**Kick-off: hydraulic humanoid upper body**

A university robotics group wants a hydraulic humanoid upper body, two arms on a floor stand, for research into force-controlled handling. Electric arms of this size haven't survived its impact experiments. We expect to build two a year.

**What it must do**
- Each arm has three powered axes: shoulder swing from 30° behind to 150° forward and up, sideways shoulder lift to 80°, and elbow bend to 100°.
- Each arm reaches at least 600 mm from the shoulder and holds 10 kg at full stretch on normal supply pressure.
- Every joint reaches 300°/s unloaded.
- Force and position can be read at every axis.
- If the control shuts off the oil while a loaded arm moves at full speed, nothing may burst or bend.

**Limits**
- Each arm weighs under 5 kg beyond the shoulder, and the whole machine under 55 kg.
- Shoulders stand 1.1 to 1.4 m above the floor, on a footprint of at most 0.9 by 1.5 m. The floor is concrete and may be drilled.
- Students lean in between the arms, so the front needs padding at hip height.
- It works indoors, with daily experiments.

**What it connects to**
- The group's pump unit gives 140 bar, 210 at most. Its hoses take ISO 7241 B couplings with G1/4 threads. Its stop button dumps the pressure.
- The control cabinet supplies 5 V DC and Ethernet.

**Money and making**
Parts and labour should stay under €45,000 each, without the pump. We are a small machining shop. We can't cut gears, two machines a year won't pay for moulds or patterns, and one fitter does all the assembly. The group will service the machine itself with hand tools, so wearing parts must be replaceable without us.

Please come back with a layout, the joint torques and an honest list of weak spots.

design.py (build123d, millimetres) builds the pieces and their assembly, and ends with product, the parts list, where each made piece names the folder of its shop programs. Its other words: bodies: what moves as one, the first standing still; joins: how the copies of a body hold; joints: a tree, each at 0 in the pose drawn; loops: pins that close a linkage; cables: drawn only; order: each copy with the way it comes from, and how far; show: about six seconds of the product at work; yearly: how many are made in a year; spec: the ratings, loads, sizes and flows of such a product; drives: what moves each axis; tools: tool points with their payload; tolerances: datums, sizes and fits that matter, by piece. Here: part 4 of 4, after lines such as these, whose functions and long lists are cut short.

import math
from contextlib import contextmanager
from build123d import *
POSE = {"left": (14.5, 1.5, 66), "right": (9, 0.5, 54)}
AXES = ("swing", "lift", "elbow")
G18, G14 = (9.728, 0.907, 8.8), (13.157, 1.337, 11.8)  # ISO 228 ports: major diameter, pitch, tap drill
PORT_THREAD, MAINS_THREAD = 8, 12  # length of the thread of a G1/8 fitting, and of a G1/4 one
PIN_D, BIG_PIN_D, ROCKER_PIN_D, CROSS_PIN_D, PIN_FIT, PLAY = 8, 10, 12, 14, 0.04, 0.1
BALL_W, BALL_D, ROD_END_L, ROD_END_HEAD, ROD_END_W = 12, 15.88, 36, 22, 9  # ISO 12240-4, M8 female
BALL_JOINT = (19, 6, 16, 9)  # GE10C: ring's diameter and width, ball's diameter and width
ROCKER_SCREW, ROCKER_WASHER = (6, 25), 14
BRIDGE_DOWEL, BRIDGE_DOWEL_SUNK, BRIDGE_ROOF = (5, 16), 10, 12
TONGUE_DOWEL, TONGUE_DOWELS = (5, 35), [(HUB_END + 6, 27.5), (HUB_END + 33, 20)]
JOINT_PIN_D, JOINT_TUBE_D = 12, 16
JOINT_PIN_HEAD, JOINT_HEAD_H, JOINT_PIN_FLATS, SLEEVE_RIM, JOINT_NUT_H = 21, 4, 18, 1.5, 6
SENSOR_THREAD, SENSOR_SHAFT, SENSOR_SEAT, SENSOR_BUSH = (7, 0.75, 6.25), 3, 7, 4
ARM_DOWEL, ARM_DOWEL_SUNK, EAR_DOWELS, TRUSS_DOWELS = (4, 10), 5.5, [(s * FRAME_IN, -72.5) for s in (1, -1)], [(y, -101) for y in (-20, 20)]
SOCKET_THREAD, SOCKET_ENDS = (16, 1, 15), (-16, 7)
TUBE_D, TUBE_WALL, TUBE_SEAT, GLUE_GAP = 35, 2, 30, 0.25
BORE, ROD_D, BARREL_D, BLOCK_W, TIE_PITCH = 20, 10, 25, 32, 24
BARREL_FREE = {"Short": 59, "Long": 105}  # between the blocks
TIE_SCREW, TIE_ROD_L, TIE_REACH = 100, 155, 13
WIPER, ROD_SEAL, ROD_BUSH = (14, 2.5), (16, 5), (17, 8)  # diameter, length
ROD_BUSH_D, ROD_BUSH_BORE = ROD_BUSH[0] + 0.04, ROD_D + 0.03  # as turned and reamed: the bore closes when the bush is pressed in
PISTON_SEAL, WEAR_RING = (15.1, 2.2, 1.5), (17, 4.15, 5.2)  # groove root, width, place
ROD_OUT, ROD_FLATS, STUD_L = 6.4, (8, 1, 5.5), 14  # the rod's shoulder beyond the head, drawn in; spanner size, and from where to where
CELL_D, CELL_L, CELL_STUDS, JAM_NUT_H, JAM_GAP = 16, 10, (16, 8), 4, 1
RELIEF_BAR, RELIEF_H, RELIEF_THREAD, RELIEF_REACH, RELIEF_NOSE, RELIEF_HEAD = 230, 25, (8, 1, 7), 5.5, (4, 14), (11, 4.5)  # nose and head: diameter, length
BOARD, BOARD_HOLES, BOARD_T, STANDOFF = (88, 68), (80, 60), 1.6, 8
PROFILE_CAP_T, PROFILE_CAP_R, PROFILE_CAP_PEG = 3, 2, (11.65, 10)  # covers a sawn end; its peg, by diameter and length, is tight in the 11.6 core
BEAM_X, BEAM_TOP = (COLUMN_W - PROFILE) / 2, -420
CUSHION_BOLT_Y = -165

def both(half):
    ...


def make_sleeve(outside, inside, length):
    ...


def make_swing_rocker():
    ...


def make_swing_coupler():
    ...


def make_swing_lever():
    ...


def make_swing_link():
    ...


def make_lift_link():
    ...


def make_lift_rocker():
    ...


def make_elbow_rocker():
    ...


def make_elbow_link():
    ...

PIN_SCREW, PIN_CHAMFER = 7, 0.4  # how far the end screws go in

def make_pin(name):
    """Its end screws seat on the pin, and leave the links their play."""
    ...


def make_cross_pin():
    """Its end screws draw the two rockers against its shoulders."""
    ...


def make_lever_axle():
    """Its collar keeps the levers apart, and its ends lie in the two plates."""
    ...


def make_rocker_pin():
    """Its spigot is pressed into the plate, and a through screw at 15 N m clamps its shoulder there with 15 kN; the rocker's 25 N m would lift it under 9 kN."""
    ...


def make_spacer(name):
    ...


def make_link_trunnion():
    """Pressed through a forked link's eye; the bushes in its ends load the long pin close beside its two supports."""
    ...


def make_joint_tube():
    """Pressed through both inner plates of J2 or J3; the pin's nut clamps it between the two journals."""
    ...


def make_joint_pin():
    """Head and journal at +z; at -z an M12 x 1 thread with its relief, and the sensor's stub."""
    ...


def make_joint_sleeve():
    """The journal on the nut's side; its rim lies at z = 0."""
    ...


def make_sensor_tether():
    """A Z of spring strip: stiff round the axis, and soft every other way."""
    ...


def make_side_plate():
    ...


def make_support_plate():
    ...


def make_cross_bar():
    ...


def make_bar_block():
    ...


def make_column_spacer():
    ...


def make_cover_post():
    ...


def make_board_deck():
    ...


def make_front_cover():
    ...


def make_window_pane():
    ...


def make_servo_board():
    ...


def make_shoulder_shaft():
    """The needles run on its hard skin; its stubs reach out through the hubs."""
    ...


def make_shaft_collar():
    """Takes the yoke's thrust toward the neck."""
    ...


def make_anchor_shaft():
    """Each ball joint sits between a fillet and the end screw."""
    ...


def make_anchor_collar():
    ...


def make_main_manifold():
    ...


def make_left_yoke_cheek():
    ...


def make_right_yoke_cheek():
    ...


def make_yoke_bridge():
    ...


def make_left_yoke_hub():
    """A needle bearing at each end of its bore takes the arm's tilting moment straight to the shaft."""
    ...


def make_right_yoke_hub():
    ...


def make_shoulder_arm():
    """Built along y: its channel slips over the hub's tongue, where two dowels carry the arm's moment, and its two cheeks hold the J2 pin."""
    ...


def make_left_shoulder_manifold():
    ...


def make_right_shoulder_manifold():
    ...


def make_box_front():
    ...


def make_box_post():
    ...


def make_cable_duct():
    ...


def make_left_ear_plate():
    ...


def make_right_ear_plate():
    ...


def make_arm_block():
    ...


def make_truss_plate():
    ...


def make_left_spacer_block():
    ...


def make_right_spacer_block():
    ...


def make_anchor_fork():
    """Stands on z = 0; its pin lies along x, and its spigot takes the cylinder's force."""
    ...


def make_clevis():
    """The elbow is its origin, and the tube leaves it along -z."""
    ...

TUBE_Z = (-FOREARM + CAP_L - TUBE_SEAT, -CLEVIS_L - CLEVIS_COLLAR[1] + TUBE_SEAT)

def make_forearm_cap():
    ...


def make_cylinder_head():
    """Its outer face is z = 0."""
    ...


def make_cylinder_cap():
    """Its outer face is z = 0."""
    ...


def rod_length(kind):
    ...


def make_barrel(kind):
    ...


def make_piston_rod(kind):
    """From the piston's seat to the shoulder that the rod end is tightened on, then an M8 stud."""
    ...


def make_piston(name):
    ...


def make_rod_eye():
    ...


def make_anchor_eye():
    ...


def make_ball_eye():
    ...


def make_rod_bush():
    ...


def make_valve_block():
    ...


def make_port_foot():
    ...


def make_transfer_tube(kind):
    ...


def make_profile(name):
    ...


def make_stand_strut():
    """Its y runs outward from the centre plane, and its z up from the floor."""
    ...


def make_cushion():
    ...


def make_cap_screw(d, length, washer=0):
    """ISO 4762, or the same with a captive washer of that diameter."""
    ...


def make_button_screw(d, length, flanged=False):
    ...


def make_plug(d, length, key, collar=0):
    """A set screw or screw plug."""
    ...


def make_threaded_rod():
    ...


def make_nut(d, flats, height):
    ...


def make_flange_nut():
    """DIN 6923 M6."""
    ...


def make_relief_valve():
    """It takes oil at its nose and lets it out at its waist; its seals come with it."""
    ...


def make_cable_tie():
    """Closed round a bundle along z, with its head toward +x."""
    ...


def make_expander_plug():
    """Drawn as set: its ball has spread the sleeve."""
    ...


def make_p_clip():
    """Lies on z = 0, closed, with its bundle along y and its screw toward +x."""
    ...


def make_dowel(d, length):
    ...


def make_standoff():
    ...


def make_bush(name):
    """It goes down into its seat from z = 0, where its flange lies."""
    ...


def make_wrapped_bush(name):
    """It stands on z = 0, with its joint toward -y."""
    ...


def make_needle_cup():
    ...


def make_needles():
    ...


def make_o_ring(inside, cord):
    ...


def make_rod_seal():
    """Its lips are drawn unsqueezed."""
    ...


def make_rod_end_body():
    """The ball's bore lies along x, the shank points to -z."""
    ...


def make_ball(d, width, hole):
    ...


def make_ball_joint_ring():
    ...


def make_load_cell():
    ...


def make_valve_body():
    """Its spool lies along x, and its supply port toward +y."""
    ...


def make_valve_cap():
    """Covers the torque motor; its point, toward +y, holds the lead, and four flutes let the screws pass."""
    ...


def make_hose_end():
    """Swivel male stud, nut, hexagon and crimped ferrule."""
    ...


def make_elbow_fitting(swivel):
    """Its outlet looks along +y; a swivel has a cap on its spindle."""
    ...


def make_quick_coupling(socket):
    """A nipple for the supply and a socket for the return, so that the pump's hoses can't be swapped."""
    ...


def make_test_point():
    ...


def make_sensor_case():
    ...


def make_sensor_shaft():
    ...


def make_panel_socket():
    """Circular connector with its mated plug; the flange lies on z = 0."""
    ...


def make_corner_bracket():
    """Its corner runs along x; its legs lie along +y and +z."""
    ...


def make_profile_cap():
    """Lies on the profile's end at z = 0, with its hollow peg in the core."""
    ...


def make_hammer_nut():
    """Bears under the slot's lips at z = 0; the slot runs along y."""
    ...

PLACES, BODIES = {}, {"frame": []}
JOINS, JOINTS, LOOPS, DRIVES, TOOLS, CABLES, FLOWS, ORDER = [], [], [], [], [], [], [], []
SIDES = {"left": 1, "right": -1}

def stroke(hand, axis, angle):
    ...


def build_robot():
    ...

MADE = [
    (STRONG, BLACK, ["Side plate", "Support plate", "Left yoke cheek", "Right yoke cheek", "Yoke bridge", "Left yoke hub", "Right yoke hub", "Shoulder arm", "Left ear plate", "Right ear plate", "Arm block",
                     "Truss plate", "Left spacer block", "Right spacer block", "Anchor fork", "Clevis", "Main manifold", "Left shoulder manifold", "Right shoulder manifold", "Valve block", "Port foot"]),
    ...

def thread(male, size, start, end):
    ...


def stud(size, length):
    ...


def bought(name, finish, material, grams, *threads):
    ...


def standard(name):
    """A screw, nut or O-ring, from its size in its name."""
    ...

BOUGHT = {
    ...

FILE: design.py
    "Washer screw M5x6": bought("socket cap screw M5 x 6 with captive washer, thread lock", "blackened steel", "steel", 3.4, stud(5, PIN_SCREW - 1)),
    "Washer screw M6x25": bought("socket cap screw M6 x 25, 12.9, with captive washer", "blackened steel", "steel", 8.5, stud(ROCKER_SCREW[0], ROCKER_SCREW[1] - 1)),
    "Flange nut": bought("flange nut M6, smooth, class 12, DIN 6923", "blackened steel", "steel", 3.8, thread(False, 6, (0, 0, 0), (0, 0, 6))),
    "Relief valve": bought(f"miniature pressure relief cartridge M8 x 1 with NBR seals, set to {RELIEF_BAR} bar, 5 l/min", "blackened steel", "steel", 6, stud(RELIEF_THREAD, RELIEF_REACH)),
    "Cable tie": {**bought("cable tie 2.5 x 100, nylon, 80 N", "black plastic", "PA6", 0.3), "flexible": True},
    "Thread lock screw M5x12": bought("socket cap screw ISO 4762 M5 x 12, thread lock", "blackened steel", "steel", 3.2, stud(5, 12)),
    "Thread lock screw M4x10": bought("button screw ISO 7380 M4 x 10, thread lock", "blackened steel", "steel", 1.3, stud(4, 10)),
    "Expander plug": bought("sealing expander plug 6 x 6.5, ball type, 350 bar", "zinc steel", "steel", 1.2),
    "Panel nut": bought("thin panel nut M16x1, hexagon 19, 2.5 thick, brass", "nickel", "brass", 2.6, thread(False, SOCKET_THREAD, (0, 0, 0), (0, 0, 2.5))),
    "P-clip": bought("rubber-lined steel P-clip for a 10 mm bundle, 12 wide, hole for M5", "black rubber", "zinc steel", 6.5),
    "Joint nut": {"bought": "ISO4035 M12x1", "finish": "zinc steel"},
    "Tie rod": bought(f"stud M4 x {TIE_ROD_L}, threaded at both ends, 12.9", "blackened steel", "steel", 15, stud(4, 12), thread(True, 4, (0, 0, 20 - TIE_ROD_L), (0, 0, -TIE_ROD_L))),
    "Standoff": bought("brass board post M3, 8 high, with a 6 mm stud", "brass", "brass", 1.8, stud(3, 6), thread(False, 3, (0, 0, STANDOFF), (0, 0, STANDOFF - 6))),
    "Panel socket": bought("circular connector, 14 poles, panel socket M16 x 1 with keyed plug", "nickel steel", "brass", 24, stud(SOCKET_THREAD, 12)),
    "Supply socket": bought("DC power socket 5 V 3 A with three Ethernet links, circular, M16 x 1, keyed", "nickel steel", "brass", 24, stud(SOCKET_THREAD, 12)),
    "Carbon tube": bought(f"woven carbon fibre tube {TUBE_D} x {TUBE_D - 2 * TUBE_WALL}, cut to length", "#161616 plastic", "carbon fibre", 82),
    "Corner bracket": bought("corner bracket 45 x 45 x 40 for profile 45, die-cast aluminium", "aluminium", "aluminium", 68),
    "Floor bracket": bought("floor bracket 45 x 45 x 40 for profile 45 and an M8 anchor, die-cast aluminium", "aluminium", "aluminium", 68),
    "Profile cap": bought(f"cover cap 45 x 45 x {PROFILE_CAP_T} for profile 45, with a peg for its core, PA6", "grey plastic", "PA6", 7),
    "Hammer nut": bought("hammer nut M8 with centring collar, for a 10 mm slot", "zinc steel", "steel", 6.6, thread(False, 8, (0, 0, 2.5), (0, 0, -6))),
    # The cushion is no stock part: an upholsterer makes it to this shape
    "Cushion": bought("skinned polyurethane foam pad with two M8 inserts", "#1e1b16 rubber", "foam", 1600,
                      *[thread(False, 8, (x, CUSHION_BOLT_Y, BEAM_TOP), (x, CUSHION_BOLT_Y, BEAM_TOP + 18)) for x in both(BEAM_X)]),
}


def pieces():
    table = {name: {"folder": name.lower().replace(" ", "_"), "material": material, "finish": finish} for material, finish, names in MADE for name in names}
    for kind in BARREL_FREE:
        table[f"{kind} piston rod"]["threads"] = [thread(True, 8, (0, 0, rod_length(kind) + STUD_L), (0, 0, rod_length(kind) + 2))]
    for name in ("Rod eye", "Ball eye"):
        table[name]["threads"] = [thread(False, 8, (0, 0, -ROD_END_L), (0, 0, STUD_L + 2 - ROD_END_L))]
    return {name: table.get(name) or BOUGHT.get(name) or standard(name) for name in PLACES}


SHOW = [(((60, 5, 35), (60, 5, 35)), 1.2), (((150, 10, 10), (150, 10, 10)), 1.3), (((10, 75, 100), (10, 75, 100)), 1.7), ((POSE["left"], POSE["right"]), 1.3)]


def pose_move(angles, seconds):
    return {"move": {f"{hand} {AXES[axis]} stroke": stroke(hand, axis, angle) for hand, arm in zip(SIDES, angles) for axis, angle in enumerate(arm)}, "seconds": seconds}


def placed(name, piece):
    return [place * piece for place in PLACES[name]]


build_robot()

if __name__ == "__main__":
    assembly = Compound(children=[
        *placed("Stand foot", make_profile("Stand foot")),  # Stand foot
        *placed("Stand toe", make_profile("Stand toe")),  # Stand toe
        *placed("Stand strut", make_stand_strut()),  # Stand strut
        *placed("Stand rail", make_profile("Stand rail")),  # Stand rail
        *placed("Stand post", make_profile("Stand post")),  # Stand post
        *placed("Stand beam", make_profile("Stand beam")),  # Stand beam
        *placed("Stand short beam", make_profile("Stand short beam")),  # Stand short beam
        *placed("Stand brace", make_profile("Stand brace")),  # Stand brace
        *placed("Side plate", make_side_plate()),  # Side plate
        *placed("Swing rocker", make_swing_rocker()),  # Swing rocker
        *placed("Rocker pin", make_rocker_pin()),  # Rocker pin
        *placed("Shoulder shaft", make_shoulder_shaft()),  # Shoulder shaft
        *placed("Shaft collar", make_shaft_collar()),  # Shaft collar
        *placed("Left yoke cheek", make_left_yoke_cheek()),  # Left yoke cheek
        *placed("Thrust washer", make_spacer("Thrust washer")),  # Thrust washer
        *placed("Right yoke cheek", make_right_yoke_cheek()),  # Right yoke cheek
        *placed("Column spacer", make_column_spacer()),  # Column spacer
        *placed("Board deck", make_board_deck()),  # Board deck
        *placed("Servo board", make_servo_board()),  # Servo board
        *placed("Cover post", make_cover_post()),  # Cover post
        *placed("Cross bar", make_cross_bar()),  # Cross bar
        *placed("Main manifold", make_main_manifold()),  # Main manifold
        *placed("Anchor shaft", make_anchor_shaft()),  # Anchor shaft
        *placed("Anchor spacer", make_spacer("Anchor spacer")),  # Anchor spacer
        *placed("Anchor collar", make_anchor_collar()),  # Anchor collar
        *placed("Cylinder head", make_cylinder_head()),  # Cylinder head
        *placed("Rod bush", make_rod_bush()),  # Rod bush
        *placed("Long barrel", make_barrel("Long")),  # Long barrel
        *placed("Piston", make_piston("Piston")),  # Piston
        *placed("Lift piston", make_piston("Lift piston")),  # Lift piston
        *placed("Anchor eye", make_anchor_eye()),  # Anchor eye
        *placed("Rod eye", make_rod_eye()),  # Rod eye
        *placed("Ball eye", make_ball_eye()),  # Ball eye
        *placed("Long piston rod", make_piston_rod("Long")),  # Long piston rod
        *placed("Cylinder cap", make_cylinder_cap()),  # Cylinder cap
        *placed("Valve block", make_valve_block()),  # Valve block
        *placed("Long transfer tube", make_transfer_tube("Long")),  # Long transfer tube
        *placed("Port foot", make_port_foot()),  # Port foot
        *placed("Swing coupler", make_swing_coupler()),  # Swing coupler
        *placed("Cross pin", make_cross_pin()),  # Cross pin
        *placed("Lever axle", make_lever_axle()),  # Lever axle
        *placed("Crank pin", make_pin("Crank pin")),  # Crank pin
        *placed("Yoke bridge", make_yoke_bridge()),  # Yoke bridge
        *placed("Swing link", make_swing_link()),  # Swing link
        *placed("Short pin", make_pin("Short pin")),  # Short pin
        *placed("Link spacer", make_spacer("Link spacer")),  # Link spacer
        *placed("Swing lever", make_swing_lever()),  # Swing lever
        *placed("Lever pin", make_pin("Lever pin")),  # Lever pin
        *placed("Bar block", make_bar_block()),  # Bar block
        *placed("Tie spacer", make_spacer("Tie spacer")),  # Tie spacer
        *placed("Support plate", make_support_plate()),  # Support plate
        *placed("Left yoke hub", make_left_yoke_hub()),  # Left yoke hub
        *placed("Right yoke hub", make_right_yoke_hub()),  # Right yoke hub
        *placed("Shoulder arm", make_shoulder_arm()),  # Shoulder arm
        *placed("Joint tube", make_joint_tube()),  # Joint tube
        *placed("Arm block", make_arm_block()),  # Arm block
        *placed("Left spacer block", make_left_spacer_block()),  # Left spacer block
        *placed("Truss plate", make_truss_plate()),  # Truss plate
        *placed("Left ear plate", make_left_ear_plate()),  # Left ear plate
        *placed("Right ear plate", make_right_ear_plate()),  # Right ear plate
        *placed("Anchor fork", make_anchor_fork()),  # Anchor fork
        *placed("Joint sleeve", make_joint_sleeve()),  # Joint sleeve
        *placed("Joint pin", make_joint_pin()),  # Joint pin
        *placed("Sensor tether", make_sensor_tether()),  # Sensor tether
        *placed("Short barrel", make_barrel("Short")),  # Short barrel
        *placed("Short piston rod", make_piston_rod("Short")),  # Short piston rod
        *placed("Short transfer tube", make_transfer_tube("Short")),  # Short transfer tube
        *placed("Lift rocker", make_lift_rocker()),  # Lift rocker
        *placed("Lift link", make_lift_link()),  # Lift link
        *placed("Rod pin", make_pin("Rod pin")),  # Rod pin
        *placed("Frame pin", make_pin("Frame pin")),  # Frame pin
        *placed("Pin collar", make_spacer("Pin collar")),  # Pin collar
        *placed("Link trunnion", make_link_trunnion()),  # Link trunnion
        *placed("Long pin", make_pin("Long pin")),  # Long pin
        *placed("Elbow link", make_elbow_link()),  # Elbow link
        *placed("Elbow rocker", make_elbow_rocker()),  # Elbow rocker
        *placed("Clevis", make_clevis()),  # Clevis
        *placed("Forearm cap", make_forearm_cap()),  # Forearm cap
        *placed("Left shoulder manifold", make_left_shoulder_manifold()),  # Left shoulder manifold
        *placed("Cable duct", make_cable_duct()),  # Cable duct
        *placed("Box post", make_box_post()),  # Box post
        *placed("Box front", make_box_front()),  # Box front
        *placed("Right spacer block", make_right_spacer_block()),  # Right spacer block
        *placed("Right shoulder manifold", make_right_shoulder_manifold()),  # Right shoulder manifold
        *placed("Front cover", make_front_cover()),  # Front cover
        *placed("Window pane", make_window_pane()),  # Window pane
        *placed("Hammer nut", make_hammer_nut()),  # Hammer nut
        *placed("Profile cap", make_profile_cap()),  # Profile cap
        *placed("Corner bracket", make_corner_bracket()),  # Corner bracket
        *placed("Floor bracket", make_corner_bracket()),  # Floor bracket
        *placed("Link bush", make_bush("Link bush")),  # Link bush
        *placed("Lever bush", make_bush("Lever bush")),  # Lever bush
        *placed("Prong bush", make_bush("Prong bush")),  # Prong bush
        *placed("Joint bush", make_bush("Joint bush")),  # Joint bush
        *placed("Eye bush", make_wrapped_bush("Eye bush")),  # Eye bush
        *placed("Rocker bush", make_wrapped_bush("Rocker bush")),  # Rocker bush
        *placed("Rod eye bush", make_wrapped_bush("Rod eye bush")),  # Rod eye bush
        *placed("Washer screw M5x6", make_cap_screw(5, PIN_SCREW - 1, washer=12)),  # Washer screw M5x6
        *placed("Flanged screw M5x6", make_button_screw(5, PIN_SCREW - 1, flanged=True)),  # Flanged screw M5x6
        *placed("Washer screw M6x25", make_cap_screw(ROCKER_SCREW[0], ROCKER_SCREW[1] - 1, washer=ROCKER_WASHER)),  # Washer screw M6x25
        *placed("Flange nut", make_flange_nut()),  # Flange nut
        *placed("Relief valve", make_relief_valve()),  # Relief valve
        *placed("Cable tie", make_cable_tie()),  # Cable tie
        *placed("Thread lock screw M5x12", make_cap_screw(5, 12)),  # Thread lock screw M5x12
        *placed("Supply socket", make_panel_socket()),  # Supply socket
        *placed("Standoff", make_standoff()),  # Standoff
        *placed("Taper plug", make_plug(G18[0], PORT_THREAD, 5)),  # Taper plug
        *placed("Supply nipple", make_quick_coupling(socket=False)),  # Supply nipple
        *placed("Return socket", make_quick_coupling(socket=True)),  # Return socket
        *placed("Hose end", make_hose_end()),  # Hose end
        *placed("Rod seal", make_rod_seal()),  # Rod seal
        *placed("Wiper", make_sleeve(WIPER[0], ROD_D - PIN_FIT, WIPER[1])),  # Wiper
        *placed("Piston seal", make_sleeve(BORE + 0.8, PISTON_SEAL[0], PISTON_SEAL[1] - 0.1)),  # Piston seal
        *placed("Wear ring", make_sleeve(BORE - 0.04, WEAR_RING[0], WEAR_RING[1] - 0.1)),  # Wear ring
        *placed("Load cell", make_load_cell()),  # Load cell
        *placed("Rod end", make_rod_end_body()),  # Rod end
        *placed("Rod end ball", make_ball(BALL_D, BALL_W, PIN_D)),  # Rod end ball
        *placed("Ball joint ring", make_ball_joint_ring()),  # Ball joint ring
        *placed("Ball joint ball", make_ball(*BALL_JOINT[2:], BIG_PIN_D)),  # Ball joint ball
        *placed("Jam nut", make_nut(8, 13, JAM_NUT_H)),  # Jam nut
        *placed("Tie rod", make_threaded_rod()),  # Tie rod
        *placed("Expander plug", make_expander_plug()),  # Expander plug
        *placed("Servo valve", make_valve_body()),  # Servo valve
        *placed("Valve cap", make_valve_cap()),  # Valve cap
        *placed("Dowel 4x10", make_dowel(*ARM_DOWEL)),  # Dowel 4x10
        *placed("Dowel 5x16", make_dowel(*BRIDGE_DOWEL)),  # Dowel 5x16
        *placed("Dowel 5x35", make_dowel(*TONGUE_DOWEL)),  # Dowel 5x35
        *placed("Potentiometer case", make_sensor_case()),  # Potentiometer case
        *placed("Potentiometer shaft", make_sensor_shaft()),  # Potentiometer shaft
        *placed("Panel socket", make_panel_socket()),  # Panel socket
        *placed("Panel nut", make_nut(SOCKET_THREAD[0], 19, 2.5)),  # Panel nut
        *placed("Sensor nut", make_nut(SENSOR_THREAD[0], 10, 2)),  # Sensor nut
        *placed("Joint nut", make_nut(JOINT_PIN_D, 18, JOINT_NUT_H)),  # Joint nut
        *placed("Carbon tube", make_sleeve(TUBE_D, TUBE_D - 2 * TUBE_WALL, TUBE_Z[1] - TUBE_Z[0])),  # Carbon tube
        *placed("Screw plug", make_plug(G14[0], MAINS_THREAD, 6, collar=18)),  # Screw plug
        *placed("Elbow", make_elbow_fitting(swivel=False)),  # Elbow
        *placed("Swivel elbow", make_elbow_fitting(swivel=True)),  # Swivel elbow
        *placed("Test point", make_test_point()),  # Test point
        *placed("P-clip", make_p_clip()),  # P-clip
        *placed("Thread lock screw M4x10", make_button_screw(4, 10)),  # Thread lock screw M4x10
        *placed("Cushion", make_cushion()),  # Cushion
        *placed("Needle bearing cup", make_needle_cup()),  # Needle bearing cup
        *placed("Needle bearing cage", make_needles()),  # Needle bearing cage
        *placed("Button screw M3x10", make_button_screw(3, 10)),  # Button screw M3x10
        *placed("Button screw M3x6", make_button_screw(3, 6)),  # Button screw M3x6
        *placed("Button screw M4x16", make_button_screw(4, 16)),  # Button screw M4x16
        *placed("Button screw M5x10", make_button_screw(5, 10)),  # Button screw M5x10
        *placed("Button screw M5x16", make_button_screw(5, 16)),  # Button screw M5x16
        *placed("Button screw M8x16", make_button_screw(8, 16)),  # Button screw M8x16
        *placed("Button screw M8x20", make_button_screw(8, 20)),  # Button screw M8x20
        *placed("Cap screw M3x10", make_cap_screw(3, 10)),  # Cap screw M3x10
        *placed("Cap screw M3x18", make_cap_screw(3, 18)),  # Cap screw M3x18
        *placed("Cap screw M3x22", make_cap_screw(3, 22)),  # Cap screw M3x22
        *placed("Cap screw M3x6", make_cap_screw(3, 6)),  # Cap screw M3x6
        *placed("Cap screw M4x100", make_cap_screw(4, 100)),  # Cap screw M4x100
        *placed("Cap screw M4x12", make_cap_screw(4, 12)),  # Cap screw M4x12
        *placed("Cap screw M4x16", make_cap_screw(4, 16)),  # Cap screw M4x16
        *placed("Cap screw M4x70", make_cap_screw(4, 70)),  # Cap screw M4x70
        *placed("Cap screw M5x12", make_cap_screw(5, 12)),  # Cap screw M5x12
        *placed("Cap screw M5x16", make_cap_screw(5, 16)),  # Cap screw M5x16
        *placed("Cap screw M5x25", make_cap_screw(5, 25)),  # Cap screw M5x25
        *placed("Cap screw M5x70", make_cap_screw(5, 70)),  # Cap screw M5x70
        *placed("Cap screw M6x16", make_cap_screw(6, 16)),  # Cap screw M6x16
        *placed("Cap screw M6x20", make_cap_screw(6, 20)),  # Cap screw M6x20
        *placed("Cap screw M6x25", make_cap_screw(6, 25)),  # Cap screw M6x25
        *placed("Cap screw M8x60", make_cap_screw(8, 60)),  # Cap screw M8x60
        *placed("Nut M3", make_nut(3, 5.5, 2.4)),  # Nut M3
        *placed("Nut M4", make_nut(4, 7, 3.2)),  # Nut M4
        *placed("O-ring 22x1.5", make_o_ring(22, 1.5)),  # O-ring 22x1.5
        *placed("O-ring 4.5x1.5", make_o_ring(4.5, 1.5)),  # O-ring 4.5x1.5
        *placed("O-ring 5x1", make_o_ring(5, 1)),  # O-ring 5x1
        *placed("O-ring 6x1", make_o_ring(6, 1)),  # O-ring 6x1
        *placed("Set screw M3x4", make_plug(3, 4, 1.5)),  # Set screw M3x4
        *placed("Set screw M4x10", make_plug(4, 10, 2)),  # Set screw M4x10
        *placed("Set screw M4x4", make_plug(4, 4, 2)),  # Set screw M4x4
        *placed("Set screw M5x12", make_plug(5, 12, 2.5)),  # Set screw M5x12
    ])

product = {
    "name": "Hydraulic two-armed humanoid upper body robot",
    "yearly": 2,
    "pieces": pieces(),
    "bodies": BODIES,
    "joins": JOINS,
    "joints": JOINTS,
    "loops": LOOPS,
    "drives": DRIVES,
    "tools": TOOLS,
    # Supply: 5 V, 1.5 A from the controller's cabinet, through the socket in the board deck to three servo boards, with an Ethernet link for each.
    # Oil: 140 bar, 210 at most, from the pump unit through two quick couplings. The stop button on that unit dumps the pressure; there are no brakes.
    # Board 1 serves the left arm's lift and elbow, board 2 the right arm's, board 3 both shoulder swings.
    # Each axis has three leads: valve coil (20 mA either way, from a bridge amplifier with current feedback), load cell (3.3 V, 10 mA, to an instrumentation amplifier)
    # and potentiometer (3.3 V, 1 mA, to the controller's converter).
    "cables": CABLES,
    "order": ORDER,
    # These dowel holes are reamed through both pieces, with a bar through the joint's bores; the truss plates' are then opened to a slip fit.
    "tolerances": {"together": [["Left yoke hub", "Shoulder arm"], ["Right yoke hub", "Shoulder arm"], ["Arm block", "Truss plate"]],
                   # Only its press fit holds the rod bush, and the rod seal behind it.
                   "Rod bush": {"features": [{"at": [ROD_BUSH_D / 2, 0, ROD_BUSH[1] / 2], "size": "h6"}]}},
    "show": [pose_move(angles, seconds) for angles, seconds in SHOW],
    # The mass is an estimate: 18 kg of robot, of which each arm has 4, and 22 kg of stand and cushion.
    "spec": {"grams": 40000, "volts": 5, "flows": FLOWS},
}
